A hotel group wants a delivery robot that takes room-service orders from reception to the guest's door. Staff load it; it calls the lift by radio, drives to the room and lets the guest open only their own order. The group runs the robots itself and pays for repairs, so its caretakers must be able to change wearing parts on site with hand tools. If a robot goes dead in a lift, staff must be able to roll it out.

It works among guests on carpet and tile and shares small lifts with them. Drinks will spill. It charges overnight on the group's existing dock: two sprung contacts on the centre line, 94 and 124 mm above the floor, 29.8 V and 5 A.

The maker is a sheet-metal and assembly shop. Its tooling money covers at most twelve injection moulds, and it has no stamping dies.

| Need | Target or limit |
|---|---|
| Volume | 2,000 a year |
| Factory cost | €4,000 |
| Load | two orders locked apart, 5 kg each |
| Largest order | 220 wide, 220 high, 250 mm deep |
| Spill held in each compartment | 2 litres |
| Length, width, height | 550, 460, 1,100 mm at most |
| Turning on the spot | within a 700 mm circle |
| Mass, empty | 60 kg at most |
| Top speed | 1.5 m/s |
| Stop from top speed, level floor | within 1 m |
| Ramp | 12 degrees, loaded |
| Door sills | 10 mm |
| Running time | 8 hours |
| Push of a moving door | 60 N at most |
| Pull on a locked door | 300 N |
| Room temperature | 15 to 35 °C |

# The design

## What the ramp and the lift ask

Loaded, I allow 50 + 10 = 60 kg. On 12 degrees the pull is 60 × 9.81 × sin 12° = 122 N. On 165 mm tyres that is 122 × 0.0825 / 2 = 5.0 N m a wheel.

The lift sets the wheel layout.

| Layout | Turning circle | Verdict |
|---|---|---|
| Drive wheels 150 mm behind the middle, casters in front | about 840 mm | too wide |
| Drive wheels in the middle, rigid, four casters | about 580 mm | wheels hang at a ramp's foot |
| The same, sprung | about 580 mm | chosen |

Forward, the trailing casters touch the floor 155 mm ahead of the drive axle and 195 mm behind it. At the ramp's foot the drive wheels must drop 155 × tan 12° × 195 / 350 = 18 mm. I give them 22 mm down and 12 mm up.

## Keeping grip without tipping

Each hub motor is clamped in an aluminium bracket that slides on two 12 mm hardened rods. Three springs press it down with 2 × 23 + 77 = 123 N. The unsprung parts add about 39 N, so each tyre carries about 162 N. Climbing then needs a friction of 61 / 162 = 0.38, plus rolling drag.

Springs this strong would go on pushing once the body starts to pitch. The 77 N one is therefore captive on a plunger and lets go after 3 mm of droop. The two soft ones keep some grip at the ramp's foot.

Over a crest the wheels would need 18 mm of rise and have 12, so for a moment they carry everything: 60 × 9.81 / 2 = 294 N each, 57 mm outboard of the rods. That puts at most 294 × 57 / 2 = 8,400 N mm into a rod, or 8,400 / 170 = 49 N/mm².

| Axis | Needed | Available |
|---|---|---|
| Drive wheel | 5.0 N m on the ramp | 8 N m rated, 15 peak |
| Wheel brake | 5.0 N m | 8 N m; 6 would be too thin a margin |
| Door | about 17 N weight, plus friction | 34 N through the clutch |
| Door lock | 300 N | 500 N |

The hub motors need no gearbox. A finger tab behind each tyre releases its brake without power.

## Two orders, one door face

A side-hinged leaf over a bay 294 mm wide would sweep about 300 mm into the corridor. One tall door would show both orders. I stack two bays and slide the doors past each other: the upper goes down, the lower goes up behind it. Each covers the other's bay when open, so only one order is ever in reach. The price is that only one door can open at a time.

Both doors share one miniature rail a side. Their carriages are 310 mm apart when shut, so after 260 mm of travel the 45.4 mm long carriages still clear by 4.6 mm. The open door leaves 252 mm of height.

A worm motor, slip clutch, belt and cross shaft turn a pinion at each side, which keeps the door level. The clutch slips at 0.55 N m, or 0.55 / 0.016 = 34 N at the rack, and a hand can push an unlocked door back even without power. Because the clutch yields so early, a separate sprung bolt resists theft. Extruded guards leave slots of only 7 and 5 mm for the door arms.

A 30 mm kerb makes each bay a tub: about 288 × 320 × 27 mm mean depth = 2.5 litres. A loose tray in it lifts out for washing. Climbing a 12 degree ramp, the tub alone holds only about 0.5 litres, so a superabsorbent pad 5 mm thick lies in the tray and is replaced after a spill. Two litres would swell it to 2,000,000 / (284 × 246) = 29 mm, and a 220 mm order still fits above it.

## Twelve moulds and €4,000

Moulds go where shape earns them: two skirts, cap, two doors, sill, lens, liner, tray and spring seat, ten in all. The cabinet's sides and front are 669 mm high. As mouldings they would need large tools, so they are flat or hot-bent acrylic held in extruded uprights. The chassis is laser-cut and bent, which needs no stamping dies.

| Pieces | Material | Process |
|---|---|---|
| Skirts, cap, doors, sill | PC-ABS | injection moulded, drawn with 3 mm walls |
| Lenses; liners; trays; spring seats | PC; ABS; PP; acetal | injection moulded |
| Kerbs; contact plate | ABS; acetal | laser cut |
| Side, front and corner panels | acrylic | laser cut, corners bent hot |
| Uprights, finger guards | aluminium 6063-T6 | extruded |
| Bottom plate, deck | mild steel S235 | laser cut, tapped, reamed |
| Caster brackets, wheel guards, release levers | steel S355 | laser cut, bent |
| Door arms, battery box, small brackets | steel DC01 | laser cut, bent |
| Cabinet walls, floor, top frame | aluminium 5052-H32 | laser cut, walls bent |
| Motor brackets; plungers | aluminium 6061-T6 | milled; turned |
| Pillars, posts, cross shafts | free-cutting steel | turned |
| Guide rods | hardened shafting | ends turned |
| Racks; pinions | steel C45; brass | teeth milled; hobbed |
| Door cushions | sponge foam | die cut |

Moulded parts need draft along the pull. Bent parts need one thickness and room for the punch.

## Seeing, touching, stopping

A lidar looks out through a slot in the front skirt, helped by a depth camera, four sonars and six drop sensors. The front skirt is itself the bumper: it floats 3 mm on four shoulder screws and presses a switching strip after 1 mm.

The stop button first makes the driver slow the wheels at 1.5 m/s², then applies the brakes: 1.5² / (2 × 1.5) = 0.75 m. A relay then cuts the drive supply.

## Power and cables

The pack holds 25.2 × 25 = 630 Wh; at 60 W that is 10.5 hours. Motor leads leave through the hollow axles and loop to the driver, so they follow the suspension. One trunk climbs behind the bays to the door board. The cap's leads have service loops. Blocking diodes keep the bare dock contacts dead off the dock.

## Building it and mending it

1. Bottom plate with casters, runners, pillars and rods; then wheels, springs and driver.
2. Deck, drawn down on the springs; then computer, boards and base looms.
3. Cabinet on the bench: walls, bays, doors, motors, panels, cap.
4. Cabinet onto the base, held by five M8 screws from below; battery; skirts.

- **Battery:** with the rear skirt off, unplug it, undo two screws and draw it out.
- **Drive wheel:** with the front skirt off, cut the tie on its leads, unplug them at the driver and undo four M6 screws, reached from below through the bottom plate.
- **Door motor:** take off the skirts, cap and panels, then four M4 screws.

## Check against the brief

| Target | Verdict |
|---|---|
| 2,000 a year; twelve moulds | ten moulds, no stamping dies; output to be tested |
| €4,000 | not costed, and must be before tooling; served by gearless drive, acrylic panels and bent sheet |
| Two orders, 5 kg each | separate bays and locks; load to be tested |
| Order size | met: 252 mm clear height, about 250 × 285 mm of flat tray floor |
| 2 litres | met on level floor, 2.5 less 0.2 for the tray, unless a watertight box of full size displaces another 1.1 and leaves the rest to the pad; missed while climbing a 12 degree ramp, about 0.5 without the tray's pad; before release the pad must be shown to soak up 2 litres there as fast as bottles empty; seals to be tested |
| Size | met: 499 × 421 × 982 mm over lights, stop button, side screws and switch |
| 700 mm circle | met, about 580 |
| 60 kg | met by estimate: 50 allowed, though the modelled parts add up to nearer 53 before cables; weigh it and redo the ramp sums |
| 1.5 m/s | met: 174 rpm, and 160 W at 8 N m give 191; on a low battery to be tested |
| Stop within 1 m | 0.75 m calculated; to be tested |
| 12 degree ramp | torque met; grip to be tested |
| 10 mm sills | doubtful from rest: halfway up, the captive spring has let go, and the front casters ask about 143 N of tyres loaded with 161 N, a friction of 0.9; larger casters or a longer plunger stroke must be worked out, then tested |
| 8 hours | not shown: 10.5 at 60 W, but electronics (36 W) and open brakes (24 W) draw that before the wheel motors do; the mean over a shift must be worked out, and above 79 W the pack must grow |
| Door push, 60 N | 34 + 17 = 51 N downward; clutch setting to be tested |
| Locked door, 300 N | bolt holds 500 N; arms and door screws to be tested |
| 15 to 35 °C | panels have room to grow; electronics to be tested |
| Dock | heights met, 94 and 124 mm; the contacts lie 4 mm inside the skirt, so the dock's reach is to be tested; overnight charge met, 25 Ah / 5 A = 5 hours, about 7 with the electronics on |
| Lift by radio | Wi-Fi and 4G fitted; the group must say what its lifts answer to |
| Repair on site; rolling a dead robot | access and brake release provided; times to be tested |

These weak spots stay open:

- Starting from rest at a ramp's foot, loaded, asks an estimated friction of 0.64. The group must say whether its ramps are always dry and entered rolling; if not, the soft springs must press harder.
- Ramps are taken forwards only. Stopped while backing down on very grippy floor, it can rear up. The driver must therefore hold all backing, on any floor, to a crawl at which even a dead stop on 12 degrees can't tip it loaded; that limit isn't in the model yet, and a trial must show that it works before release.
- If power fails while it goes down a ramp loaded at 1 m/s, brakes of 6 N m would need 1.3 m to stop it. Mine are therefore specified for 8 N m: (2 × 8 / 0.0825 − 122) / 60 = 1.2 m/s², so 0.4 m plus the brake's delay, if the floor gives a friction of 8 / 0.0825 / 162 = 0.60. This must be proven on a ramp before release, and so must that neither such a stop nor the stop button's tips it forward.
- At a crest the body rocks over the drive wheels. They need 6 mm more rise, or a loaded trial to show that it can't fall.
- The drop sensors protect only up to 0.4 m/s. Above that it may cross only floor the camera has seen. What stops it if the camera errs must still be settled.

design.py (build123d, millimetres) builds the pieces and their assembly, and ends with product, the parts list, where each made piece names the folder of its shop programs. Its other words: bodies: what moves as one, the first standing still; joins: how the copies of a body hold; joints: a tree, each at 0 in the pose drawn; stops: copies that meet at the end of a range; couples: gears, screws, belts and cables; followers: pushed along until they touch; rolls: how it runs on the floor; springs: their two ends; order: each copy with the way it comes from, and how far; show: about six seconds of the product at work; along: threaded on before the wire is fixed; bends: pressed aside as the other moves; carries: the load of its use; yearly: how many are made in a year; spec: the ratings, loads, sizes and flows of such a product; drives: what moves each axis; tools: tool points with their payload; harnesses: wires and cables with their ends, holds and runs, cut to length. Part 1 of 5:

FILE: design.py
"""Hotel delivery robot: a two-bay cabinet with sliding doors on a sprung differential-drive base. It travels toward +x; the doors face -x."""

import functools
import math

from build123d import *


# ---------------------------------------------------------------- outside
CORNER_X, CORNER_Y = 170, 136  # centres of the four plan corners
SHELL_R, CABINET_R = 70, 66  # corner radius of base and cap, and of the cabinet
SHELL_X = CORNER_X + SHELL_R
WALL, RIB_T = 3, 1.8  # of all mouldings
DRAFT = math.tan(math.radians(0.6))

SKIRT_Z0, SKIRT_Z1 = 29, 265
SKIRT_TUCK, SKIRT_TUCK_H, SKIRT_TUCK_R = 4, 16, 24  # the lower edge turns in
SEAM_X, SEAM_FLARE, SEAM_GAP = -12, 2, 0.6  # the halves meet here, where their draft makes them widest
LAP, LAP_PLAY = 18, 0.1
SKIRT_SCREW_X, SKIRT_SCREW_Z = -21, (52, 198)
SKIRT_PIN_D, SKIRT_PIN_L, SKIRT_PIN_THREAD, SKIRT_HOLE = 5.5, 3, 6, 5.8  # the shoulder of a screw DIN 923 M4, and its holes
BUMPER_TRAVEL = 3  # the front skirt is the bumper: it slides on those shoulders, and a spring holds it this far forward
SKIRT_TAB_X, SKIRT_TAB_W, SKIRT_PLAY = 212, 70, 0.3  # a tab slides under the bottom plate
SKIRT_RIB_Y, SKIRT_RIB_H, SKIRT_RIB_LAP = 60, 26, 9  # two ribs face the deck's edge and lap over it
SLOT_Z0, SLOT_Z1, SLOT_APEX_X, SLOT_SWEEP = 186, 215, 160, 30.5  # lidar slot, with a V-shaped back wall
GROOVE_Z0, GROOVE_Z1, GROOVE_DEPTH, GROOVE_END_X = 222, 242, 11, 138  # groove under the doors
LAMP_Z, LAMP_H, LAMP_Y, LAMP_REACH, LAMP_END_X = 167, 20, 77, 160, 178  # each light runs from LAMP_Y round its corner
LENS_SEAT, LENS_PROUD, LENS_LEDGE, LENS_PLAY, LENS_GLUE = 1.7, 0.8, 2.5, 0.25, 0.1
SONAR_D, SONAR_PITCH, SONAR_FRONT_Z, SONAR_REAR_Z, SONAR_TURN, SONAR_SUNK = 14, 28, 244, 196, 22, 1.5
CAMERA_Z, CAMERA_EYES, CAMERA_EYE_D = 168, (-36, -12, 36), 10
CONTACT_Z, CONTACT_D, CONTACT_SUNK = (94, 124), 16, 1
STOP_Z, STOP_WELL_D, STOP_TRAVEL = 157, 40, 4
STOP_HEAD_D, STOP_HEAD_L, STOP_PROUD = 30, 27, 15  # latched, the head still stands out far enough to be gripped

TRIM_W, TRIM_T = 10, 1.2
TRIM_REAR_X, TRIM_FRONT_X, TRIM_Y = -166, 154, 116
PANEL_T, PANEL_PLAY, PANEL_EDGE = 3, 0.25, 1.6
PANEL_R = CABINET_R - TRIM_T - PANEL_PLAY - PANEL_T / 2  # middle of the sheet

CUSHION_T = 8  # each door's closing edge is black sponge rubber
UPPER_CUSHION_WRAP, LOWER_CUSHION_WRAP, CUSHION_INNER_R, CUSHION_TAIL, CUSHION_CORNER = 75, 25, 43, 3, 2
UPPER_DOOR_R, UPPER_DOOR_Z, UPPER_DOOR_EDGE = CABINET_R, (570, 915 - CUSHION_T), -173
LOWER_DOOR_R, LOWER_DOOR_Z, LOWER_DOOR_EDGE = CABINET_R - 8, (299 + CUSHION_T, 582), -194
DOOR_TRAVEL, DOOR_CORNER, DOOR_LIP_X = 260, 10, -217
DOOR_RAMP_L, DOOR_RAMP_Y = 45, range(-120, 121, 40)  # sloping ribs under the upper door's top lip
SILL_TOP, SILL_SLOPE = 297, (8, 12)
SILL_OPENING = [(DOOR_LIP_X, 160), (-210.5, 172.5), (-201, 172.5), (-201, 184), (-194, 189), (-177, 189), (-177, 220)]  # room for the liner, a door arm and the finger guards
SILL_BOSS_D, SILL_PILOT, SILL_PILOT_DEPTH = 8.4, 3.4, 33

CAP_Z0, CAP_Z1, CAP_EDGE_R, CROWN_EDGE_R, HEIGHT = 917, 960, 9, 14, 980
CROWN_FOOT, CROWN_TOP = (-228, 222, 172, 50), (-207, 152, 142, 32)  # raised middle: from x, to x, half width, corner
SCREEN_X, SCREEN_L, SCREEN_W = -58, 136, 217  # 10.1 inch
GLASS_L, GLASS_W, GLASS_CORNER, GLASS_T = 168, 249, 8, 1.1
CAP_CAMERA_X, CAP_CAMERA_D = -193, 9
MAIN_SWITCH_X, MAIN_SWITCH_D, MAIN_SWITCH_L = 132, 16, 20
MIC_Y, MIC_Z, MIC_D, MIC_L = 103, 940, 9.7, 6.7

# ---------------------------------------------------------------- chassis
PLATE_Z, PLATE_T, PLATE_R, PLATE_END_W = 32, 4, 60, 172
PLATE_TOP, PLATE_END = PLATE_Z + PLATE_T, CORNER_X + PLATE_R
DECK_Z, DECK_T = 151, 3
DECK_TOP = DECK_Z + DECK_T
WHEEL_WELL_Y, DECK_WELL_L = 147, 132
PILLAR_D, PILLAR_L = 14, DECK_Z - PLATE_TOP
PILLARS = [(i * x, j * y) for x, y in ((88, 100), (218, 75)) for i in (1, -1) for j in (1, -1)]
FLOOR_Z, FRAME_T = 255, 3
FLOOR_TOP = FLOOR_Z + FRAME_T
POST_D, POST_L = 16, FLOOR_Z - DECK_TOP
POSTS = [(118, 0), (72, 119), (72, -119), (-131, 165), (-131, -165)]
POST_ACCESS_D = 16  # the cabinet is unscrewed from below and lifts off whole
CLEAR = {3: 3.4, 3.5: 3.9, 4: 4.5, 5: 5.5, 6: 6.6, 8: 9}  # clearance holes, ISO 273
CLINCH = {3: (4.2, 6.3, 1.5), 4: (5.4, 7.9, 2), 6: (8.7, 11, 4)}  # self-clinching nuts: hole, across, high
CLINCH_HOLE = CLINCH[4][0]
SHEET_T = 2  # brackets, fascia and bulkhead
SIDES = (1, -1)  # left, right

# drive wheels and suspension
WHEEL_D, WHEEL_W, TRACK, DRUM_D = 165, 44, 350, 124
HUB_SLOTS, HUB_MAGNETS, HUB_SCREWS, TREAD_BLOCKS = 27, 30, 6, 24
AXLE_Z, AXLE_D, AXLE_FLATS, AXLE_L = WHEEL_D / 2, 17, 14, 71
BRAKE_D, BRAKE_L, BRAKE_Y, BRAKE_GROOVE_D, BRAKE_GROOVE = 84, 16.5, 135, 80, (11, 14)
# Each brake has a hand release. Its lever ends behind the tyre, just inside the skirt's lower edge; pushed up, it stays in a detent and the wheel runs free.
RELEASE_D, RELEASE_PLAY, RELEASE_ARM, RELEASE_HOLES, RELEASE_SLOPE, RELEASE_THROW = 88, 0.1, 67, (52, 61), 27, 10
RELEASE_T = BRAKE_GROOVE[1] - BRAKE_GROOVE[0] - 2 * RELEASE_PLAY
LEVER_W, LEVER_LINE = 14, [(46, 1), (101, 1), (101, 47)]
ROD_X, ROD_Y, ROD_D = 38, 118, 12
RODS = [(i * ROD_X, j * ROD_Y) for j in SIDES for i in (1, -1)]
SPIGOT_D, SPIGOT_L, SPIGOT_PLAY, SPIGOT_CHAMFER, SPIGOT_RELIEF = 10, 2.5, 0.03, 0.3, (0.6, 0.2)  # each rod's ends stand in reamed holes
WASHER_D, WASHER_BORE, WASHER_T = 17, 6.4, 3  # DIN 7349 M6
DROOP, RISE = 22, 12  # the foot of a 12 degree ramp takes 18 of droop
BUMP_D, BUMP_WALL, BUMP_H = 24, 6.3, 5
BUSH_D, BUSH_L, BUSH_SPAN, BUSH_GROOVE_D, BUSH_GROOVE_W = 21, 57, 46, 20, 1.3  # LM12LUU
CIRCLIP_T, CIRCLIP_W, CIRCLIP_LUG = 1.2, 2.7, 4  # DIN 471 21
BUSH_Z = PLATE_TOP + BUMP_H + DROOP
BRACKET_L, BRACKET_W, BRACKET_H, BRACKET_CORNER = 106, 30, BUSH_SPAN - 2 * BUSH_GROOVE_W, 6
BRACKET_Z = BUSH_Z + (BUSH_L - BRACKET_H) / 2
BRACKET_TOP = BRACKET_Z + BRACKET_H
AXLE_CAP_L, AXLE_CAP_W, AXLE_CAP_T, AXLE_CAP_HOLES = 42, 30, 10, (29, 16)
AXLE_CAP_Z = AXLE_Z - AXLE_FLATS / 2 - AXLE_CAP_T
CHANNEL_W, CHANNEL_DEPTH = AXLE_D + 0.1, AXLE_Z + AXLE_FLATS / 2 - BRACKET_Z
RECESS_W, RECESS_DEPTH = AXLE_CAP_L + 2, CHANNEL_DEPTH - AXLE_FLATS + 0.5  # the cap bears on the axle alone
CAP_THREAD_DEPTH, CAP_DRILL_DEPTH = 15, 20
WHEEL_NOTCHES = [(RECESS_W + 2, ROD_Y - BRACKET_W / 2 - 1), (BRAKE_D, BRAKE_Y - 2), (150, 141)]  # in the bottom plate, for axle cap, brake and its release: length, from y
SEAT_D, SEAT_T, SEAT_PILOT_D, SEAT_SLEEVE_D, SEAT_PLAY = 32, 2, 25, 18, 0.4
SEAT_Z = BRACKET_TOP + CIRCLIP_T
SEAT_H, SEAT_ROOF = DECK_Z - BUMP_H - RISE - SEAT_Z, BUSH_Z + BUSH_L + SEAT_PLAY - SEAT_Z
# Three springs a side press a tyre down with 123 N. The stiff middle one (1.8 N/mm, 77 N) is captive: it follows a worn tread, and lets go after
# PLUNGER_DROOP, so that a body which starts to pitch falls back. The two soft ones (0.66 N/mm, 23 N) keep the tyre gripping at the foot of a ramp.
SPRING_D, SPRING_WIRE, SPRING_COILS, SPRING_FREE = 28.8, 1.7, 6.5, 69
PLUNGER_SPRING_D, PLUNGER_SPRING_WIRE, PLUNGER_SPRING_COILS, PLUNGER_SPRING_FREE = 31, 2.2, 5.5, 77
SPRING_Z = SEAT_Z + SEAT_T
SPRING_L = DECK_Z - SPRING_Z
PLUNGERS, PLUNGER_DROOP, PLUNGER_D, PLUNGER_PILOT_H = [(0, j * ROD_Y) for j in SIDES], 3, 14, 3
SHOULDER_D, SHOULDER_L, SHOULDER_NECK, SHOULDER_THREAD = 8, 25, 2.6, 11  # ISO 7379
PLAIN_BUSH_D, PLAIN_BUSH_FLANGE = 10, 1
PLUNGER_TOP = DECK_TOP + PLAIN_BUSH_FLANGE + PLUNGER_DROOP - SHOULDER_L
PLUNGER_H, PLUNGER_FLANGE = PLUNGER_TOP - BRACKET_TOP, SPRING_Z - BRACKET_TOP
LEAD_IN, TAPPED_DEPTH, TAP_RUN_OUT = 0.5, 2.5, 5  # chamfers; blind threads in diameters; drilled beyond them

# casters
CASTER_X, CASTER_Y, CASTER_WELL_R = 175, 140, 58  # as far out as they can swivel within the skirts
CASTERS = [(i * CASTER_X, j * CASTER_Y) for i in (1, -1) for j in SIDES]
CASTER_D, CASTER_W, CASTER_H, CASTER_TRAIL = 65, 24, 88, 20
CASTER_PLATE, CASTER_PLATE_T, CASTER_HOLES = 66, 2.5, 52
CASTER_BRACKET_W, CASTER_BRACKET_T, CASTER_FOOT_Y, CASTER_FOOT_X = 68, 5, -83, (-22, 0, 22)
CASTER_TOE_Y, CASTER_WEB_Y, CASTER_TIP_Y, CASTER_BEND_R = -99, -61.5, 36, 7.5
CASTER_BRACKET_LINE = [(y, z + CASTER_BRACKET_T / 2) for y, z in ((CASTER_TOE_Y, PLATE_TOP), (CASTER_WEB_Y, PLATE_TOP), (CASTER_WEB_Y, CASTER_H), (CASTER_TIP_Y, CASTER_H))]

# equipment in the base
BATTERY, BATTERY_X = (250, 130, 60), -20  # it slides out toward the doors once the rear skirt is off
BATTERY_BACK, BATTERY_FRONT = BATTERY_X - BATTERY[0] / 2, BATTERY_X + BATTERY[0] / 2
RUNNER, RUNNER_Y, RUNNER_HOLES, RUNNER_THREAD = 12, 28, 200, 10
BATTERY_Z = PLATE_TOP + RUNNER
BATTERY_INSERTS = [(-BATTERY[0] / 2, j * 22, 16) for j in SIDES]
HANDLE_W, HANDLE_LINE = 76, [(BATTERY_BACK - x, z) for x, z in ((1, PLATE_TOP + 0.5), (1, 95), (26, 95), (26, 80))]
KEEPER_W, KEEPER_FEET = 40, [(BATTERY_FRONT - 19, j * 11) for j in SIDES]
KEEPER_LINE = [(BATTERY_FRONT + x, z) for z, ends in ((PLATE_TOP + 1, (-27, 1.5)), (BATTERY_Z + BATTERY[2] + 1.3, (1.5, -11))) for x in ends]
PLATE_WINDOWS = [(-110, 60, -16, 16), *[(-100, 100, j * 40, j * 64) for j in SIDES]]  # air inlets; the outer ones lie under the driver's screws
BOX_L, BOX_TOP, BOX_HOLES = 156, 114, (120, 162)
BOX_LINE = [(j * y, z) for j, way in ((-1, 1), (1, -1)) for y, z in ((90, PLATE_TOP + 1), (68, PLATE_TOP + 1), (68, BOX_TOP - 1))[::way]]
DRIVER, DRIVER_HOLES, DRIVER_FLANGE = (150, 84, 30), (120, 98), 5
COMPUTER_X, COMPUTER, COMPUTER_HOLES = 42, (104, 110, 42), (84, 124)
LIDAR_X, LIDAR_BASE, LIDAR_BASE_H, LIDAR_D, LIDAR_H, LIDAR_HOLES, LIDAR_PLATE_BORE = 167, 76, 21, 64, 50, 60, 44
DEPTH_CAMERA_X, DEPTH_CAMERA, DEPTH_CAMERA_HOLES = 221, (24, 98, 26), 45
DROP, DROP_HOLES, DROP_HANG = (14, 22, 14), 30, 80  # the drop sensors hang below the caster brackets, and look down outside the wheels' sweep
END_DROP, SIDE_DROP = (225, 100), (131, 189)  # one ahead of each caster, and one outside each front caster
BUMPER_L, BUMPER_DEPTH, BUMPER_H, BUMPER_LEAD_Y = 420, 4.5, 4, 40  # a switching strip along the deck's front edge and round both corners
BUMPER_Z = DECK_TOP - 0.4 - BUMPER_H  # clear of the ribs that slide on the deck
BUMPER_GAP, BUMPER_RIB_Y, BUMPER_RIB_L = 1, (160, 185), 12  # six ribs of the front skirt press it; these four stand in the corners
BUMPER_SPRING_D, BUMPER_SPRING_WIRE, BUMPER_SPRING_COILS, BUMPER_SPRING_FREE, BUMPER_SPRING_Z = 9, 0.8, 6, 26, 141  # 12 N at rest, 16 N pressed home
BUMPER_SPIGOT_D, BUMPER_SPIGOT_BORE, BUMPER_SPIGOT_L = 6.8, 3.6, 5
CONTACT_PLATE_X, CONTACT_PLATE_T, CONTACT_PLATE_W, CONTACT_TAB_W, CONTACT_PLAY = 221, 6, 34, 18, 0.6
CONTACT_L, CONTACT_STUD_L = SHELL_X - CONTACT_SUNK - CONTACT_PLATE_X - CONTACT_PLATE_T / 2, 20
CONTACT_FACE = CONTACT_PLATE_X + CONTACT_PLATE_T / 2
BUMPER_SPRING_L = SHELL_X + BUMPER_TRAVEL - WALL - CONTACT_FACE
STOP_PANEL_X, STOP_WEB_X, STOP_STEP_Z = STOP_HEAD_L - STOP_PROUD - SHELL_X, -212, 175
STOP_BRACKET_W, STOP_NECK_W, STOP_TONGUE_W, STOP_TONGUE_Z = 76, 46, 40, 143
STOP_FOOT_X, STOP_FOOT_W = -213, 14
STOP_HOLE, STOP_NOTCH_L, STOP_NOTCH_W = 16.2, 77, 28  # IEC 60947-5-1 panel hole D16; room in the deck for the contacts
SONAR_BODY, SONAR_NOSE, SONAR_HOLES = (14, 48, 22), 4, 36
STOP_BRACKET_LINE = [(STOP_FOOT_X + 8, DECK_TOP + 1), (STOP_PANEL_X + 1, DECK_TOP + 1), (STOP_PANEL_X + 1, STOP_STEP_Z), (STOP_WEB_X + 1, STOP_STEP_Z),
                     (STOP_WEB_X + 1, SONAR_REAR_Z + 12), (-234, SONAR_REAR_Z + 12)]
GUARD_Y, GUARD_L, GUARD_TAB_W, GUARD_SCREW_Y = CORNER_Y + SHELL_R - WALL, 222, 20, 187
GUARD_LINE = [(179, DECK_TOP + 1), (GUARD_Y - 1, DECK_TOP + 1), (GUARD_Y - 1, 120)]
GUARD_STEM = (14, 22, 18, 12)  # half widths at the foot, under the bar, over the bar and at the head
STATIC_CHAIN_AT = (-135, 0)
BOARD_T, BOARD_CORNER, BOARD_MARGIN, STANDOFF_H = 1.6, 3, 5, 10
POWER_BOARD, POWER_BOARD_AT = (130, 110), (-114, -76)
CONTROLLER_BOARD, CONTROLLER_BOARD_AT = (120, 90), (-109, 68)
LAMP_BOARD, LAMP_BOARD_AT, LAMP_BOARD_TURN = (90, 20), (202, 138), 25

# ---------------------------------------------------------------- cabinet
TOP_Z = 925
TOP_TOP = TOP_Z + FRAME_T
PANEL_H = TOP_TOP - FLOOR_TOP - 0.6  # what acrylic outgrows the frame by in 20 K
STAY_X = (TRIM_REAR_X + TRIM_FRONT_X) / 2  # an upright behind the middle of each side panel
PORT_DEPTH, PORT_D, PORT_THREAD = 13, 9.6, 16  # screw port behind the trim
UPRIGHT_WEB, UPRIGHT_BACK_W, UPRIGHT_BACK_T = 2, 18, 1.8
LINER_W, LINER_H, LINER_CORNER, LINER_Z = 300, 296, 20, (422, 762)
LINER_BACK_R, LINER_BOSS_D, LINER_PILOT = 10, 9, 3.4
LINER_DRAFT = 1
KERB_H, KERB_T, KERB_X, KERB_GLUE = 30, 5, -212.5, 0.15  # bonded from wall to wall: it makes the bay a tub of 2.5 litres, and keeps the load out of the doors' way
TRAY, TRAY_WALL, TRAY_CORNER, TRAY_FOOT_R, TRAY_DRAFT, TRAY_SET = (315, 278, 24), 1.5, 20, 12, 5, 7  # lifts out over the kerb to be washed
TRAY_PAD, TRAY_PAD_CORNER = (284, 246, 5), 10  # on the tray's flat floor; for spills on a ramp, where the tub holds only 0.5 litres
SILL_SEAL, RIM_SEAL_T = 6, 1.5  # closed-cell foam between sill and kerb, and between sill and rear skirt
STRIP_W, STRIP_DEPTH, STRIP_T, STRIP_PORT_D, STRIP_PILOT, STRIP_PLAY = 10, 15, 1.5, 6.4, 2.8, 0.3  # finger guards
STRIP_L = TOP_TOP - FLOOR_TOP - 0.5
STRIP_CORNERS = [(-209.5, 171.5, 1), (-192.5, 188, 1), (-177.5, 171.5, -1)]  # on the left: x, y, way up. The door arms run in the 7 and 5 wide gaps between them
FASCIA_X, FASCIA_W, LINER_BACK_X, LINER_FLANGE = -212, 328, 118, 8
BULKHEAD_X, BULKHEAD_W, LINER_HOLES = 131, 290, (220, 200)
SIDE_Y, SIDE_X0, SIDE_X1, SIDE_FLANGE_Y = 152, -208, 128, 135
SIDE_OUT = SIDE_Y + FRAME_T
SIDE_SCREW_X = (-153, -30, 105)
SIDE_WINDOW_X, SIDE_WINDOW_H, SIDE_WINDOW_R = (26, 101), 200, 15
SIDE_LINE = [(128, FLOOR_TOP + 1.5), (SIDE_Y + 1.5, FLOOR_TOP + 1.5), (SIDE_Y + 1.5, TOP_Z - 1.5), (128, TOP_Z - 1.5)]
END_FLANGE, END_SCREW, END_SCREW_Y = 22, 14, (-105, 105)
END_LINE = [(END_FLANGE, FLOOR_TOP + 1), (1, FLOOR_TOP + 1), (1, TOP_Z - 1), (END_FLANGE, TOP_Z - 1)]
FRAME_SCREWS = [(x, j * SIDE_FLANGE_Y) for j in SIDES for x in SIDE_SCREW_X] + [(x + END_SCREW, y) for x in (FASCIA_X, BULKHEAD_X) for y in END_SCREW_Y]
SILL_SCREWS = [(-224, y) for y in (-70, 70)]
DOOR_BOARD, DOOR_BOARD_AT = (110, 90), (20, 700)
VENT, VENT_X, VENT_Y, VENT_PITCH, VENT_COUNT = (26, 10), (-66, 104), 175, 20, 4
TOP_WINDOW = (-180, 15, -85, 85, 15)  # under the interface board

# door drives
RAIL_X, RAIL_Z0, RAIL_L, RAIL_PITCH, RAIL_H, RAIL_SEAT = -123, 275, 400, 25, 13, 3.5  # MGN12
RAIL_SCREW_Z = [RAIL_Z0 + RAIL_PITCH * (k + 0.5) for k in range(0, RAIL_L // RAIL_PITCH, 5)]
CARRIAGE_HOLES, LOWER_CARRIAGE_Z, UPPER_CARRIAGE_Z = 20, 320, 630
ARM_Y, ARM_T = SIDE_OUT + RAIL_H, 1.5
MODULE, PINION_TEETH, PRESSURE_ANGLE, BACKLASH = 1, 32, 20, 0.1
PITCH_R, TOOTH_PITCH = MODULE * PINION_TEETH / 2, math.pi * MODULE
PINION_W, PINION_HUB_D, PINION_HUB_L, PINION_Y = 5, 18, 5.5, SIDE_OUT + PLAIN_BUSH_FLANGE + 0.5
SHAFT_Z, LOWER_SHAFT_X, UPPER_SHAFT_X = 592, -169, -30
SHAFT_D, SHAFT_FLAT, SHAFT_FLAT_L, SHAFT_PLAY = 8, 7, 10, 0.04
CROSS_L, SHAFT_ENDS = 2 * (PINION_Y + PINION_HUB_L + PINION_W), [(LOWER_SHAFT_X, SHAFT_Z), (UPPER_SHAFT_X, SHAFT_Z)]
# Each motor hangs outside a side plate, clear of the doors, on a plate with four screws. It turns its cross shaft through a slip clutch and a belt.
BELT_PITCH, BELT_W, BELT_T, BELT_LENGTHS = 3, 9, 1.2, (600, 300)  # HTD 3M: lower door, upper door
PULLEY_TEETH, PULLEY_D, PULLEY_FACE, PULLEY_GROOVE_W, PULLEY_GROOVE_DEPTH = 30, 27.9, 10.3, 1.9, 1.3
PULLEY_FLANGE_D, PULLEY_FLANGE_T, PULLEY_HUB_D, PULLEY_HUB_L, PULLEY_FLAT_L = 32, 1.2, 20, 7.5, 14
PULLEY_L = PULLEY_HUB_L + 2 * PULLEY_FLANGE_T + PULLEY_FACE
PULLEY_MIDDLE = (PULLEY_HUB_L + PULLEY_L) / 2
CLUTCH_Y, CLUTCH_L, SLIP_TORQUE = SIDE_OUT - 0.5, 30, 0.55  # N m: 34 N at the door, at which a hand also pushes it back, with or without power
BELT_Y = CLUTCH_Y - PULLEY_MIDDLE
PULLEY_Y = BELT_Y - PULLEY_MIDDLE
BELT_SPANS = [(length - PULLEY_TEETH * BELT_PITCH) / 2 for length in BELT_LENGTHS]
DOOR_MOTOR_X = {j: x + reach for j, (x, _), reach in zip(SIDES, SHAFT_ENDS, BELT_SPANS)}  # left: lower door; right: upper door
MOTOR_PLATE, MOTOR_PLATE_DROP, MOTOR_PLATE_HOLES, BELT_TAKE_UP, MOTOR_WINDOW = (72, 92), 11, (48, 76), 6, (46, 58)
MOTOR_PLATE_SCREWS = {j: [(x + i * MOTOR_PLATE_HOLES[0] / 2, SHAFT_Z - MOTOR_PLATE_DROP + k * MOTOR_PLATE_HOLES[1] / 2) for i in (1, -1) for k in (1, -1)] for j, x in DOOR_MOTOR_X.items()}
HAND_WINDOW, HAND_WINDOW_X = (40, 36), {1: -88, -1: 8}  # to the belt and the pulley's set screw
RACK_L, RACK_H, RACK_W, RACK_HOLE_X, RACK_HOLES = 282, 12, 8, -5, (-110, 0, 110)
RACK_GAPS = 2 * round(RACK_L / 2 / TOOTH_PITCH) + 1
RACK_SET = 41 * TOOTH_PITCH  # from the pinion to the rack's middle, with the door shut
LOWER_RACK = (LOWER_SHAFT_X - PITCH_R, SHAFT_Z - RACK_SET)  # x of the pitch line, z of the middle
UPPER_RACK = (UPPER_SHAFT_X - PITCH_R, SHAFT_Z + RACK_SET)
GEARBOX, GEARBOX_END, GEARBOX_HOLES = (58, 40, 33), 18, [(x, y) for x in (-13, 35) for y in (-15, 15)]
DOOR_MOTOR_D, DOOR_MOTOR_L, DOOR_MOTOR_OUT, GEARBOX_SPIGOT = 31.5, 52, 15, 13
BOSS_D, BOSS_PILOT = 6, 2.3
LOWER_BOSS_X, LOWER_BOSS_Y, LOWER_BOSS_Z = -198, 176.5, (325, 437, 549)
UPPER_BOSS_X, UPPER_BOSS_Y, UPPER_BOSS_Z = -181, 194, (620, 750, 880)
LOWER_ARM_LINE = [(LOWER_BOSS_X + ARM_T / 2, 182), (LOWER_BOSS_X + ARM_T / 2, ARM_Y + ARM_T / 2), (-80, ARM_Y + ARM_T / 2)]
UPPER_ARM_LINE = [(UPPER_BOSS_X + ARM_T / 2, 197.6), (UPPER_BOSS_X + ARM_T / 2, ARM_Y + ARM_T / 2), (-18, ARM_Y + ARM_T / 2)]
LOWER_ARM_Z, LOWER_MAST_X, LOWER_VANE_X = (304, 340, 580), -184, -105  # sole, top of the foot, top of the mast
UPPER_ARM_Z, UPPER_HEEL_X, UPPER_SHOULDER_X, VANE_H = (602, 610, 842, 890), -62, -165, 20  # heel, sole, top of the mast, shoulder
UPPER_ARM_WINDOW = [(-160, 656, 10), (-64, 656, 10), (-64, 828, 10), (-160, 866, 10)]
BUFFER_D, BUFFER_WALL = 10, 2.2
SPACER_D, SPACER_BORE, SPACER_L = 6, 3.2, 10
SHOE_PLAY = 0.15  # a shoe behind each rack keeps it in mesh
SHOES = [(x + MODULE - RACK_H - SHOE_PLAY - SPACER_D / 2, SHAFT_Z) for x, _ in (LOWER_RACK, UPPER_RACK)]
BUFFER_REACH = (RACK_L + BUFFER_D) / 2
BUFFERS = [(x + RACK_HOLE_X - 1, z + way * reach) for (x, z), way in ((LOWER_RACK, 1), (UPPER_RACK, -1)) for reach in (-BUFFER_REACH, BUFFER_REACH + DOOR_TRAVEL)]
DOOR_SWITCHES = {1: [(-28, 720), (-28, 720 - DOOR_TRAVEL)], -1: [(-90, 320), (-90, 320 + DOOR_TRAVEL)]}  # left: upper door; right: lower door
SWITCH_SCREW, SWITCH_TAIL = 12, 18
SWITCH_H, SWITCH_SEAT = {1: 11, -1: 6}, {1: 5, -1: 4}  # the upper door's arm passes the thin ones at 7, far out of their range
SWITCH_LEAD = 3  # a vane reaches the middle of its switch this far before the door is shut: less than a finger
FLAG, FLAG_HOLES = (12, VANE_H, 5), 10  # on the lower door's vane
FLAG_AT = (DOOR_SWITCHES[-1][0][0], DOOR_SWITCHES[-1][0][1] - SWITCH_LEAD + VANE_H / 2)
FLAG_SCREWS = [(FLAG_AT[0], FLAG_AT[1] + k * FLAG_HOLES / 2) for k in (1, -1)]
UPPER_VANE_Z = DOOR_SWITCHES[1][0][1] + SWITCH_LEAD - VANE_H
HOOK_X, HOOK_Z = (-107, -92), (264, 280)  # under the left lower arm: its stem, its toe
LOCK, LOCK_BASE_W, LOCK_BASE_T, LOCK_HOLES = (36, 22, 22), 38, 1.5, (24, 30)
BOLT, BOLT_L, BOLT_H, BOLT_THROW, BOLT_PLAY, LOCK_GAP = 10, 26, 13.5, 10, 0.5, 2.5
LOCK_FACES = [(LOWER_ARM_LINE[-1][0] + LOCK_GAP, HOOK_Z[1] + BOLT_PLAY + BOLT / 2),  # left: over the lower door's hook
              (UPPER_ARM_LINE[-1][0] + LOCK_GAP, UPPER_VANE_Z - BOLT_PLAY - BOLT / 2)]  # right: under the upper door's vane
LOCK_SCREWS = {j: [(x + (LOCK[0] + i * LOCK_HOLES[0]) / 2, z + k * LOCK_HOLES[1] / 2) for i in (1, -1) for k in (1, -1)] for j, (x, z) in zip(SIDES, LOCK_FACES)}

# under the cap
MODULE_L, MODULE_W, MODULE_Z, GASKET_T, GASKET_SQUEEZE = 152, 233, 964, 3, 1
GASKET, GASKET_WINDOW = (MODULE_L, MODULE_W, 2), (SCREEN_L + 3, SCREEN_W + 3, 1)
SCREEN_BOSSES = [(SCREEN_X + i * 65, j * 127) for i in (1, -1) for j in SIDES]
SCREEN_BOSS_D, SCREEN_PILOT, SCREEN_PILOT_DEPTH = 7, 2.8, 12
SCREEN_BRACKET_W, SCREEN_LEG_W, SCREEN_LEG_Y = 270, 36, 110
SCREEN_WINDOW_L, SCREEN_WINDOWS = 116, ((-100, -65), (-45, 45), (65, 100))
SCREEN_LEG_X, SCREEN_TOE_X, SCREEN_TOE_Y, SCREEN_TOE_H = 82, 104, 183, 14
SCREEN_LOCATOR_D = 8  # the bracket's rear feet sit over the heads of two frame screws
SCREEN_BRACKET_LINE = [(i * x, z) for i, way in ((-1, 1), (1, -1)) for x, z in ((SCREEN_TOE_X, TOP_TOP + 1), (SCREEN_LEG_X, TOP_TOP + 1), (SCREEN_LEG_X, MODULE_Z - 1))[::way]]
# Four captive rods hold the cap. They are undone under the cabinet floor, so cap and panels come off even when a door is stuck shut.
CAP_RODS = [(SCREEN_X + i * (SCREEN_X - SIDE_SCREW_X[0]), j * 176) for i in (1, -1) for j in SIDES]
CAP_ROD_L, CAP_ROD_Z, CAP_ROD_DROP = 684, FLOOR_Z - 4.2, 7
CAP_RIB_X, CAP_RIB_Y = (-120, 0, 120, 163), (-128, -60, 60, 128)  # along each side, and along the front
CAP_RIB = [(TOP_TOP + 0.2, 56, SHELL_R - 2, 1.3), (CAP_Z1 - 8, 55, SHELL_R - 2, 1.8), (CAP_Z1 - 2, 54.7, SHELL_R - 5.5, 2)]  # sections: z, from, to, thickness
INTERFACE_BOARD, HANGER_L = (90, 120), 8  # it hangs under the screen bracket, and comes off with the cap
SPEAKER_AT, SPEAKER_HOLES, SPEAKER_CUT, SPEAKER_FLANGE = (185, -105), 33, 37, 1
CAP_CAMERA = (16, 30, 8)
AERIAL, AERIALS = (50, 16, 1), [(85, 65), (85, -65)]

# cable ways
GROMMET_HOLE, SMALL_GROMMET_HOLE, GROMMET_WALL = 30, 16, 1.2
DECK_GROMMETS = [(x, j * y) for x, y in ((-192, 50), (160, 75)) for j in SIDES]
TRUNK_AT = (176, -50)
SMALL_GROMMET_AT = (STOP_WEB_X, 0, SONAR_REAR_Z - 6)
TIE_SLOT, TIE_BRIDGE = (7, 4), 6
WHEEL_TIE_X = ROD_X / 2  # the ties beside the wheels pass under the deck between two springs

X, Y, Z = Vector(1, 0, 0), Vector(0, 1, 0), Vector(0, 0, 1)
BULKHEAD_FACE = BULKHEAD_X + SHEET_T
# Cable ties: the sheet, the face on which they lie, and for each its place on that face and the way of its bundle
TIE_PLACES = [
    ("Deck", Z, DECK_TOP, {"left rear": (-130, 128, X), "left middle": (WHEEL_TIE_X, 134, X), "left front": (110, 134, X), "right rear": (-110, -143, X),
                           "right middle": (WHEEL_TIE_X, -134, X), "right front": (110, -134, X), "camera": (138, -47, X), "lidar": (106, 62, Y)}),
    ("Deck", -Z, DECK_Z, {"drive": (-132, -38, X), "enable": (-125, 0, X), "can": (-132, 40, X), "dock": (196, -50, Y), "front drop": (196, 50, Y), "rear drop": (-219, -54, Y),
                          **{f"corner {n}": (math.copysign(194, x), math.copysign(114, y), Y) for n, (x, y) in enumerate(CASTERS, 1)},
                          **{f"side drop {j}": (SIDE_DROP[0], j * 162, Y) for j in SIDES}}),
    *[("Battery box", j * Y, j * (BOX_LINE[-2][0] + SHEET_T / 2), {f"motor {j}": (66, 98, X)}) for j in SIDES],
    ("Cabinet floor", -Z, FLOOR_Z, {"trunk 1": (-5, -25, X), "trunk 2": (120, -42, X), "network 1": (90, -64, X), "sonar 1": (22, 76, X), "sonar 2": (164, 60, X),
                                    "sonar 3": (204, -66, Y)}),
    ("Bulkhead", X, BULKHEAD_FACE, {"trunk 3": (-35, 310, Z), "trunk 4": (-22, 452, Z), "trunk 5": (-10, 595, Z), "head 1": (-20, 795, Z), "head 2": (-30, 872, Z),
                                    **{f"network {n}": (-64, z, Z) for n, z in enumerate(range(325, 866, 135), 2)},
                                    "lower motor 2": (122, 555, Z), "lower motor 3": (68, 625, Z), "upper motor 2": (-122, 555, Z), "upper motor 3": (-42, 630, Z),
                                    "left door": (105, 650, Z), "right door": (-100, 642, Z),
                                    **{f"right switches {n}": (-96, z, Z) for n, z in enumerate((350, 495), 6)}}),
    ("Left side plate", Y, SIDE_OUT, {"left switches 1": (-3, 600, Z), "left switches 2": (-3, 470, Z), "left switches 3": (45, 644, X), "left switches 4": (105, 644, X),
                                      "left lock": (-3, 330, Z), "lower motor 1": (115, 470, X)}),
    ("Right side plate", -Y, -SIDE_OUT, {**{f"right switches {n}": (-74, z, Z) for n, z in enumerate((520, 435, 350), 1)},
                                         "right switches 4": (-35, 283, X), "right switches 5": (105, 283, X), "right lock": (114, 697, X), "upper motor 1": (115, 470, X)}),
    ("Top frame", Z, TOP_TOP, {"network 6": (176, 30, Y), "head 3": (118, -78, Y)}),
]
TIES = {name: (sheet, Vector((face, u, v) if normal.X else (u, face, v) if normal.Y else (u, v, face)), along, normal)
        for sheet, normal, face, ties in TIE_PLACES for name, (u, v, along) in ties.items()}

ON = (Align.CENTER, Align.CENTER, Align.MIN)
UNDER = (Align.CENTER, Align.CENTER, Align.MAX)
FAR = 600  # length of a cut that goes through everything


# ================================================================ shared features
def at(point, way=Z, across=None):
    """The place whose z axis points along way."""
    return Plane(origin=point, x_dir=across, z_dir=way).location


def grid(pitches, centre=(0, 0)):
    """Four points at the corners of a rectangle."""
    return [(centre[0] + i * pitches[0] / 2, centre[1] + j * pitches[1] / 2) for i in (1, -1) for j in (1, -1)]


def board_holes(size, centre=(0, 0)):
    return grid([s - 2 * BOARD_MARGIN for s in size], centre)


def bore(points, way, d, depth):
    """Flat-bottomed holes from each point along way."""
    with Locations([at(p, way) for p in points]):
        Cylinder(d / 2, depth, align=ON, mode=Mode.SUBTRACT)


def pierce(points, d):
    """Round holes in the sketch."""
    with Locations(points):
        Circle(d / 2, mode=Mode.SUBTRACT)


def span(u0, u1, v0, v1, radius=0, mode=Mode.ADD):
    """A rectangle in the sketch, by its limits."""
    with Locations(((u0 + u1) / 2, (v0 + v1) / 2)):
        if radius:
            RectangleRounded(abs(u1 - u0), abs(v1 - v0), radius, mode=mode)
        else:
            Rectangle(abs(u1 - u0), abs(v1 - v0), mode=mode)


def block(x0, x1, y0, y1, z0, z1, mode=Mode.ADD):
    """A box in the part, by its limits."""
    with Locations(((x0 + x1) / 2, (y0 + y1) / 2, (z0 + z1) / 2)):
        Box(abs(x1 - x0), abs(y1 - y0), abs(z1 - z0), mode=mode)


def outline(*corners):
    """A closed outline; a third number rounds that corner."""
    turning = sum(a[0] * b[1] - b[0] * a[1] for a, b in zip(corners, corners[1:] + corners[:1]))
    with BuildSketch() as shape:
        Polygon(*[c[:2] for c in (corners if turning > 0 else corners[::-1])], align=None)
        for u, v, radius in (c for c in corners if len(c) == 3):
            fillet(shape.vertices().sort_by_distance((u, v, 0))[0], radius)
    return shape.sketch


def turned(*corners, mode=Mode.ADD):
    """Revolves an outline of (radius, z) about z."""
    revolve(Plane.XZ * outline(*corners), Axis.Z, mode=mode)


def plan(radius):
    """The robot's plan at a corner radius: all such plans are parallel."""
    RectangleRounded(2 * (CORNER_X + radius), 2 * (CORNER_Y + radius), radius)


def prism(radius, z0, z1, taper=0):
    with BuildPart() as body:
        with BuildSketch(Plane.XY.offset(z0)):
            plan(radius)
        extrude(amount=z1 - z0)
        if taper:
            draft(body.faces().filter_by(Axis.Z, reverse=True), Plane.XY.offset(z0), taper)
    return body.part


def across(*corners):
    """An outline seen from the side, carried right across the robot."""
    with BuildPart() as body:
        with BuildSketch(Plane.XZ):
            add(outline(*corners))
        extrude(amount=FAR / 2, both=True)
    return body.part


def ribs(wall_x, places, *corners):
    """Upright ribs of one side view at several y. They thin out from the wall by the draft."""
    reach = max(abs(c[0] - wall_x) for c in corners) + 1
    half = [(-reach, RIB_T / 2 - DRAFT * reach), (0, RIB_T / 2), (reach, RIB_T / 2 - DRAFT * reach)]
    section = outline(*half, *[(x, -y) for x, y in half[::-1]])
    with BuildPart() as body:
        with BuildSketch(), Locations([(wall_x, y) for y in places]):
            add(section)
        extrude(amount=HEIGHT)
        add(across(*corners), mode=Mode.INTERSECT)
    return body.part


def folded(plane, line, t, start, end, radius=None):
    """Sheet of thickness t, bent square along a middle line, from start to end along the plane's normal. The inside radius is t unless given."""
    radius = radius or t
    points = [Vector(p) for p in line]
    ways = [(b - a).normalized() for a, b in zip(points, points[1:])]
    faces = {1: [], -1: []}
    for point, before, after in zip(points, ways[:1] + ways, ways + ways[-1:]):
        turn = round(before.cross(after).Z)
        for side, face in faces.items():
            corner = point + Z.cross(before + after if turn else before) * side * t / 2
            face.append((corner.X, corner.Y, radius if turn == side else radius + t) if turn else (corner.X, corner.Y))
    with BuildPart() as sheet:
        with BuildSketch(plane.offset(start)):
            add(outline(*faces[1], *faces[-1][::-1]))
        extrude(amount=end - start)
    return sheet.part


def tie_bridges(name, shift=(0, 0, 0)):
    """A pair of slots for each cable tie on the named sheet."""
    for sheet, point, along, normal in TIES.values():
        if sheet == name:
            with Locations(at(point - shift, normal, along)):
                with GridLocations(0, TIE_BRIDGE + TIE_SLOT[1], 1, 2):
                    Box(*TIE_SLOT, 2 * PLATE_T, mode=Mode.SUBTRACT)


# ================================================================ base shells: both halves are built pointing to +x
def skirt_side(seam, x):
    """Half the width of a skirt at x."""
    return CORNER_Y + SHELL_R + SEAM_FLARE * (CORNER_X - x) / (CORNER_X - seam)


@functools.cache
def skirt_body(seam, start, inset=0):
    """The solid form of a skirt from x = start, smaller all round by inset."""
    nose, bottom = SHELL_X - inset, SKIRT_Z0 - 3
    wide, narrow = skirt_side(seam, -FAR / 4) - inset, skirt_side(seam, nose) - inset
    with BuildPart() as body:
        with BuildSketch(Plane.XY.offset(bottom)):
            add(outline((-FAR / 4, -wide), (nose, -narrow, SHELL_R - inset), (nose, narrow, SHELL_R - inset), (-FAR / 4, wide)))
        extrude(amount=SKIRT_Z1 + 5 - bottom)
        sole = body.faces().sort_by(Axis.Z)[0]
        chamfer(sole.edges().sort_by(Axis.X)[1:], SKIRT_TUCK, SKIRT_TUCK_H, reference=sole)
        fillet(body.edges().filter_by_position(Axis.Z, bottom + SKIRT_TUCK_H - 0.1, bottom + SKIRT_TUCK_H + 0.1), SKIRT_TUCK_R - inset)
        split(bisect_by=Plane.YZ.offset(start))
    return body.part


def wedge(z0, z1, start, way):
    """A level layer from z0 to z1 at the nose, which opens (way 1) or closes (way -1) toward the seam by the draft."""
    end = SHELL_X + 10
    rise = [way * DRAFT * (SHELL_X - x) for x in (start, end)]
    return across((start, z0 - rise[0]), (end, z0 - rise[1]), (end, z1 + rise[1]), (start, z1 + rise[0]))


def lidar_slot(grow=0):
    sweep, side = math.radians(SLOT_SWEEP), SHELL_X
    apex = SLOT_APEX_X - grow / math.cos(sweep)
    with BuildPart() as slot:
        with BuildSketch():
            add(outline((apex, 0), (apex - side * math.tan(sweep), -side), (FAR, -side), (FAR, side), (apex - side * math.tan(sweep), side)))
        extrude(amount=SKIRT_Z1)
        add(wedge(SLOT_Z0 - grow, SLOT_Z1 + grow, 0, -1), mode=Mode.INTERSECT)
    return slot.part


def door_groove(grow=0):
    depth, side = GROOVE_DEPTH + grow, CORNER_Y + SHELL_R
    run_out = [(GROOVE_END_X - 30, side + 6 - grow), (SHELL_X - depth, side - 16 - grow, SHELL_R - depth)]
    with BuildPart() as groove:
        add(wedge(GROOVE_Z0 - grow, GROOVE_Z1 + grow, run_out[0][0], -1))
        with BuildSketch():
            add(outline(*run_out, *[(c[0], -c[1], *c[2:]) for c in run_out[::-1]]))
        extrude(amount=SKIRT_Z1, mode=Mode.SUBTRACT)
    return groove.part


def lamp_window(inset, side=1):
    """The outline of a corner light, smaller by inset, drawn along x with draft."""
    with BuildPart() as window:
        with BuildSketch(Plane.YZ.offset(SHELL_X + 2)):
            with Locations((side * (LAMP_Y + LAMP_REACH / 2), LAMP_Z)):
                SlotOverall(LAMP_REACH - 2 * inset, LAMP_H - 2 * inset)
        extrude(amount=LAMP_END_X + inset - SHELL_X - 2)
        draft(window.faces().filter_by(Axis.X, reverse=True), Plane.YZ.offset(SHELL_X + 2), -1)
    return window.part


def lamp_rebates(seam):
    """Both stepped openings of a skirt, in which the lenses are bonded."""
    return [lamp_window(inset, side) - skirt_body(seam, 0, depth) for side in SIDES for inset, depth in ((0, LENS_SEAT), (LENS_LEDGE, WALL))]


def skirt_tab():
    """Thinner toward its tip, so that it finds its way under the bottom plate."""
    top = PLATE_Z - SKIRT_PLAY
    with BuildPart() as tab:
        with BuildSketch():
            add(outline((SKIRT_TAB_X, -SKIRT_TAB_W / 2, 5), (SHELL_X, -SKIRT_TAB_W / 2 - 4), (SHELL_X, SKIRT_TAB_W / 2 + 4), (SKIRT_TAB_X, SKIRT_TAB_W / 2, 5)))
        extrude(amount=PLATE_Z)
        add(across((SKIRT_TAB_X, 0), (SHELL_X, 0), (SHELL_X, top), (SKIRT_TAB_X, top - 1)), mode=Mode.INTERSECT)
    return tab.part


def skirt_shell(seam, start, pocket, edge):
    """What both halves share: the wall, a sunk pocket, the light rebates, the tab under the bottom plate and the ribs, which face the deck at x = edge."""
    root, lap, tip = SHELL_X - WALL + 0.5, DECK_TOP + LAP_PLAY, PLATE_END - SKIRT_RIB_LAP
    nose = [(tip + 2, lap + DRAFT * (edge - tip)), (tip, lap + 1), (tip, lap + 4)]
    with BuildPart() as shell:
        add(skirt_body(seam, start))
        with BuildPart(mode=Mode.SUBTRACT):
            add(skirt_body(seam, start - 1, WALL))
            add(pocket(WALL), mode=Mode.SUBTRACT)
            add(skirt_tab(), mode=Mode.SUBTRACT)
        add(wedge(SKIRT_Z0, SKIRT_Z1, start - 1, 1), mode=Mode.INTERSECT)
        add(ribs(root, [j * SKIRT_RIB_Y for j in SIDES], (root, lap - SKIRT_RIB_H / 2), (edge, DECK_Z - 2), (edge, lap), *nose, (root, lap + SKIRT_RIB_H / 2)))
        for opening in (pocket(), *lamp_rebates(seam)):
            add(opening, mode=Mode.SUBTRACT)
    return shell.part


def bumper_slots():
    """In the front skirt's tongue, from its inner face outward. Their ends stop the bumper both ways"""
    x = SKIRT_SCREW_X - BUMPER_TRAVEL / 2
    with BuildPart() as slots:
        with BuildSketch(*[Plane((x, j * GUARD_Y, z), X, j * Y) for j in SIDES for z in SKIRT_SCREW_Z]):
            SlotOverall(SKIRT_PIN_D + BUMPER_TRAVEL, SKIRT_HOLE)
        extrude(amount=FAR / 4)
    return slots.part


def bumper_ribs():
    """In the front skirt's corners, under the lights. Their ends follow the strip"""
    with BuildPart() as body:
        for y in BUMPER_RIB_Y:
            root = CORNER_X + math.sqrt((SHELL_R - WALL / 2) ** 2 - (y - CORNER_Y) ** 2)
            tip = root - BUMPER_RIB_L
            add(ribs(root, [j * y for j in SIDES], (root, DECK_TOP - SKIRT_RIB_H / 2), (tip, DECK_Z - 2), (tip, DECK_TOP + 1), (root, DECK_TOP + 2)))
        add(Pos(-BUMPER_TRAVEL, 0, 0) * prism(PLATE_R + BUMPER_DEPTH + BUMPER_GAP, 0, SKIRT_Z1), mode=Mode.SUBTRACT)
    return body.part


def sonar_eyes(place):
    """The middles of a sonar's two transducer faces."""
    return [(place * Pos(0, j * SONAR_PITCH / 2, 0)).position for j in SIDES]


BUMPER = Pos(BUMPER_TRAVEL, 0, 0)  # the front skirt at rest
FRONT_SONAR = Pos(SHELL_X - SONAR_SUNK, 0, SONAR_FRONT_Z)
CORNER_SONARS = [Pos(CORNER_X, j * CORNER_Y, SONAR_FRONT_Z) * Rot(0, 0, j * SONAR_TURN) * Pos(SHELL_R - 2 * WALL, 0, 0) for j in SIDES]
CORNER_SONAR_HOLES = [Pos(-BUMPER_TRAVEL / 2, 0, 0) * place for place in CORNER_SONARS]  # in the skirt: true at half the bumper's travel
REAR_SONAR = Rot(0, 0, 180) * Pos(SHELL_X - SONAR_SUNK, 0, SONAR_REAR_Z)

def make_front_skirt(drilled=True):
    with BuildPart() as skirt:
        add(skirt_shell(SEAM_X, SEAM_X - LAP, lidar_slot, PLATE_END + BUMPER_DEPTH + BUMPER_GAP - BUMPER_TRAVEL))
        add(bumper_ribs())
        with Locations(at((SHELL_X - WALL, 0, BUMPER_SPRING_Z), -X)):  # the spring's spigot
            Cone(BUMPER_SPIGOT_D / 2, BUMPER_SPIGOT_D / 2 - 0.2, BUMPER_SPIGOT_L, align=ON)
            Cone(BUMPER_SPIGOT_BORE / 2, BUMPER_SPIGOT_BORE / 2 + 0.1, BUMPER_SPIGOT_L, align=ON, mode=Mode.SUBTRACT)
        with BuildPart(mode=Mode.SUBTRACT):  # the lidar's head rises through the slot's floor
            with BuildSketch(Plane.XY.offset(DECK_TOP)):
                r = LIDAR_D / 2 + 2
                add(outline((LIDAR_X - 60, -r - 2), (LIDAR_X + r, -r, r - 1), (LIDAR_X + r, r, r - 1), (LIDAR_X - 60, r + 2)))
            extrude(amount=SLOT_Z1 - DECK_TOP)
            add(wedge(DECK_Z, SLOT_Z1 - 2, 0, 1), mode=Mode.INTERSECT)
            add(wedge(DECK_Z, SLOT_Z1, 0, -1), mode=Mode.INTERSECT)
        with BuildSketch():  # the inner tongue of the lap
            y = skirt_side(SEAM_X, SEAM_X) - WALL / 2
            for j in SIDES:
                add(outline((SEAM_X, j * y), (SEAM_X - LAP, j * (y - DRAFT * LAP)), (SEAM_X - LAP, j * (y + 5)), (SEAM_X, j * (y + 5))))
        extrude(amount=FAR, mode=Mode.SUBTRACT)
        add(bumper_slots(), mode=Mode.SUBTRACT)
        bore([p + X * SONAR_SUNK for p in sonar_eyes(FRONT_SONAR)], -X, SONAR_D + 1, 2 * WALL)
        bore([(SHELL_X, y, CAMERA_Z) for y in CAMERA_EYES], -X, CAMERA_EYE_D + 1, WALL)
        if drilled:
            bore([(SHELL_X, 0, z) for z in CONTACT_Z], -X, CONTACT_D + 1, WALL)
            for place in CORNER_SONAR_HOLES:
                bore(sonar_eyes(place * Pos(-WALL, 0, 0)), place.x_axis.direction, SONAR_D + 2, 15)
    return skirt.part


def make_rear_skirt(drilled=True):
    seam = -SEAM_X
    with BuildPart() as skirt:
        add(skirt_shell(seam, seam + SEAM_GAP, door_groove, PLATE_END + SKIRT_PLAY))
        with BuildSketch():  # the rebate of the lap
            y, deep = skirt_side(seam, seam) - WALL / 2 + LAP_PLAY, LAP + 0.5
            add(outline((seam, -y), (seam + deep, DRAFT * deep - y), (seam + deep, y - DRAFT * deep), (seam, y)))
        extrude(amount=FAR, mode=Mode.SUBTRACT)
        bore([(SHELL_X, 0, STOP_Z)], -X, STOP_WELL_D, WALL)
        if drilled:
            bore([(SHELL_X, j * SONAR_PITCH / 2, SONAR_REAR_Z) for j in SIDES], -X, SONAR_D + 1, WALL)
            bore([(-SKIRT_SCREW_X, -FAR / 2, z) for z in SKIRT_SCREW_Z], Y, SKIRT_HOLE, FAR)
    return skirt.part


def make_light_lens():
    with BuildPart() as lens:
        add(lamp_window(LENS_PLAY))
        add(skirt_body(SEAM_X, 0, -LENS_PROUD), mode=Mode.INTERSECT)
        add(skirt_body(SEAM_X, 0, LENS_SEAT - LENS_GLUE), mode=Mode.SUBTRACT)
    return lens.part


# ================================================================ cabinet skin
def upright_section():
    """The trim faces +y and holds a panel's edge on each side."""
    groove = TRIM_T + PANEL_T + 2 * PANEL_PLAY
    with BuildSketch() as section:
        span(-TRIM_W / 2, TRIM_W / 2, -TRIM_T, 0, 0.5)
        span(-UPRIGHT_WEB / 2, UPRIGHT_WEB / 2, -PORT_DEPTH, -TRIM_T)  # web, back flange and screw port
        span(-UPRIGHT_BACK_W / 2, UPRIGHT_BACK_W / 2, -groove - UPRIGHT_BACK_T, -groove, 0.5)
        with Locations((0, -PORT_DEPTH)):
            Circle(PORT_D / 2)
        fillet(section.vertices().filter_by(lambda v: abs(abs(v.X) - UPRIGHT_WEB / 2) < 0.01 and v.Y < -groove - 1), 0.6)
        pierce([(0, -PORT_DEPTH)], 4.2)
    return section.sketch


def make_upright():
    with BuildPart() as upright:
        extrude(upright_section(), TOP_Z - FLOOR_TOP)
        bore([(0, -PORT_DEPTH, 0)], Z, 5, PORT_THREAD)
        bore([(0, -PORT_DEPTH, TOP_Z - FLOOR_TOP)], -Z, 5, PORT_THREAD)
    return upright.part


STRIP_PORT = (STRIP_PORT_D / 2, -STRIP_PORT_D / 2)


def finger_guard_section():
    """An angle with an open screw port in its corner"""
    with BuildSketch() as section:
        add(outline((0, 0, 1), (STRIP_W, 0, 0.5), (STRIP_W, -STRIP_T, 0.5), (STRIP_PORT_D, -STRIP_T, 0.5), (STRIP_PORT_D, -STRIP_PORT_D, STRIP_PORT_D / 2),
                    (STRIP_T, -STRIP_PORT_D, 0.5), (STRIP_T, -STRIP_DEPTH, 0.5), (0, -STRIP_DEPTH, 0.5)))
        pierce([STRIP_PORT], STRIP_PILOT)
        with Locations(Pos(STRIP_PORT) * Rot(0, 0, -45)):
            Rectangle(STRIP_PORT_D, STRIP_PILOT / 2, align=(Align.MIN, Align.CENTER), mode=Mode.SUBTRACT)
    return section.sketch


def make_finger_guard():
    with BuildPart() as guard:
        extrude(finger_guard_section(), STRIP_L / 2, both=True)
    return guard.part


def flat_panel(between):
    with BuildPart() as panel:
        with BuildSketch(Plane.XZ):
            span(PANEL_EDGE - between / 2, between / 2 - PANEL_EDGE, 0, PANEL_H, 2)
        extrude(amount=PANEL_T / 2, both=True)
    return panel.part


def make_side_panel():
    return flat_panel(TRIM_FRONT_X - TRIM_REAR_X)


def make_front_panel():
    return flat_panel(2 * TRIM_Y)


CORNER_LEGS = (CORNER_X - TRIM_FRONT_X - PANEL_EDGE, CORNER_Y - TRIM_Y - PANEL_EDGE)  # straight ends at the side and at the front


def make_corner_panel():
    """Hot-bent sheet, about the centre of the left front corner."""
    with BuildPart() as panel:
        with BuildSketch():
            for r, mode in ((PANEL_R + PANEL_T / 2, Mode.ADD), (PANEL_R - PANEL_T / 2, Mode.SUBTRACT)):
                add(outline((-CORNER_LEGS[0], -CORNER_LEGS[1]), (r, -CORNER_LEGS[1]), (r, r, r), (-CORNER_LEGS[0], r)), mode=mode)
        extrude(amount=PANEL_H)
    return panel.part


def door_side_view(z0, z1, edge, corner):
    nose = -SHELL_X
    fall = DRAFT * (edge - nose)
    return across((nose, z0), (edge, z0 + fall, corner), (edge, z1 - fall, corner), (nose, z1))


def door(radius, heights, edge, lower_lip_x, boss_x, boss_y, boss_z):
    """A door that wraps both corners, with a stiffening lip at top and bottom and three screw bosses a side."""
    z0, z1 = heights
    bosses = [at((boss_x, j * boss_y, z), -X) for j in SIDES for z in boss_z]
    with BuildPart() as leaf:
        add(prism(radius, z0, z1))
        with BuildPart(mode=Mode.SUBTRACT):  # lips and bosses
            add(prism(radius - WALL, z0, z1))
            add(across((-SHELL_X, z0), (lower_lip_x, z0), (lower_lip_x, z0 + 2), (-SHELL_X, z0 + 2.4)), mode=Mode.SUBTRACT)
            add(across((-SHELL_X, z1), (DOOR_LIP_X, z1), (DOOR_LIP_X, z1 - 2), (-SHELL_X, z1 - 2.4)), mode=Mode.SUBTRACT)
            with Locations(bosses):
                Cone(BOSS_D / 2, BOSS_D / 2 + 0.4, 35, align=ON, mode=Mode.SUBTRACT)
        add(door_side_view(z0, z1, edge, DOOR_CORNER), mode=Mode.INTERSECT)
        with BuildPart(mode=Mode.SUBTRACT):  # cored down to the wall
            with Locations(bosses):
                Cone(BOSS_PILOT / 2, BOSS_PILOT / 2 - 0.3, 35, align=ON)
            add(prism(radius - WALL + 0.5, z0, z1), mode=Mode.INTERSECT)
    return leaf.part


def make_upper_door():
    root, lip = WALL - 0.5 - CORNER_X - UPPER_DOOR_R, UPPER_DOOR_Z[1] - 1.5
    with BuildPart() as leaf:
        add(door(UPPER_DOOR_R, UPPER_DOOR_Z, UPPER_DOOR_EDGE, -CORNER_X - LOWER_DOOR_R - 2, UPPER_BOSS_X, UPPER_BOSS_Y, UPPER_BOSS_Z))
        add(ribs(root, DOOR_RAMP_Y, (root, lip - DOOR_RAMP_L), (DOOR_LIP_X - 0.1, lip), (root, lip)))  # they push back what leans on the door
    return leaf.part


def make_lower_door():
    return door(LOWER_DOOR_R, LOWER_DOOR_Z, LOWER_DOOR_EDGE, DOOR_LIP_X, LOWER_BOSS_X, LOWER_BOSS_Y, LOWER_BOSS_Z)


def cushion_corners(radius, wrap, inner_r=None):
    """The plan of a door's soft edge. It covers the lip and follows the wall through wrap degrees of each corner: to a point, or as a band if inner_r is given."""
    turn = math.radians(wrap)
    way, inward, reach = Vector(math.sin(turn), math.cos(turn)), Vector(math.cos(turn), -math.sin(turn)), radius * math.tan(turn / 2)
    half = [(Vector(-CORNER_X - radius, CORNER_Y + reach), radius)]
    if inner_r:
        end = half[0][0] + way * (reach + CUSHION_TAIL)
        half += [(end, CUSHION_CORNER), (end + inward * CUSHION_T, CUSHION_CORNER)]
    last = half[-1][0]
    half += [(last + way * (DOOR_LIP_X - last.X) / way.X, inner_r or CUSHION_CORNER)]
    return [(p.X, j * p.Y, r) for j in SIDES for p, r in half[::-j]]


UPPER_CUSHION, LOWER_CUSHION = cushion_corners(UPPER_DOOR_R, UPPER_CUSHION_WRAP, CUSHION_INNER_R), cushion_corners(LOWER_DOOR_R, LOWER_CUSHION_WRAP)
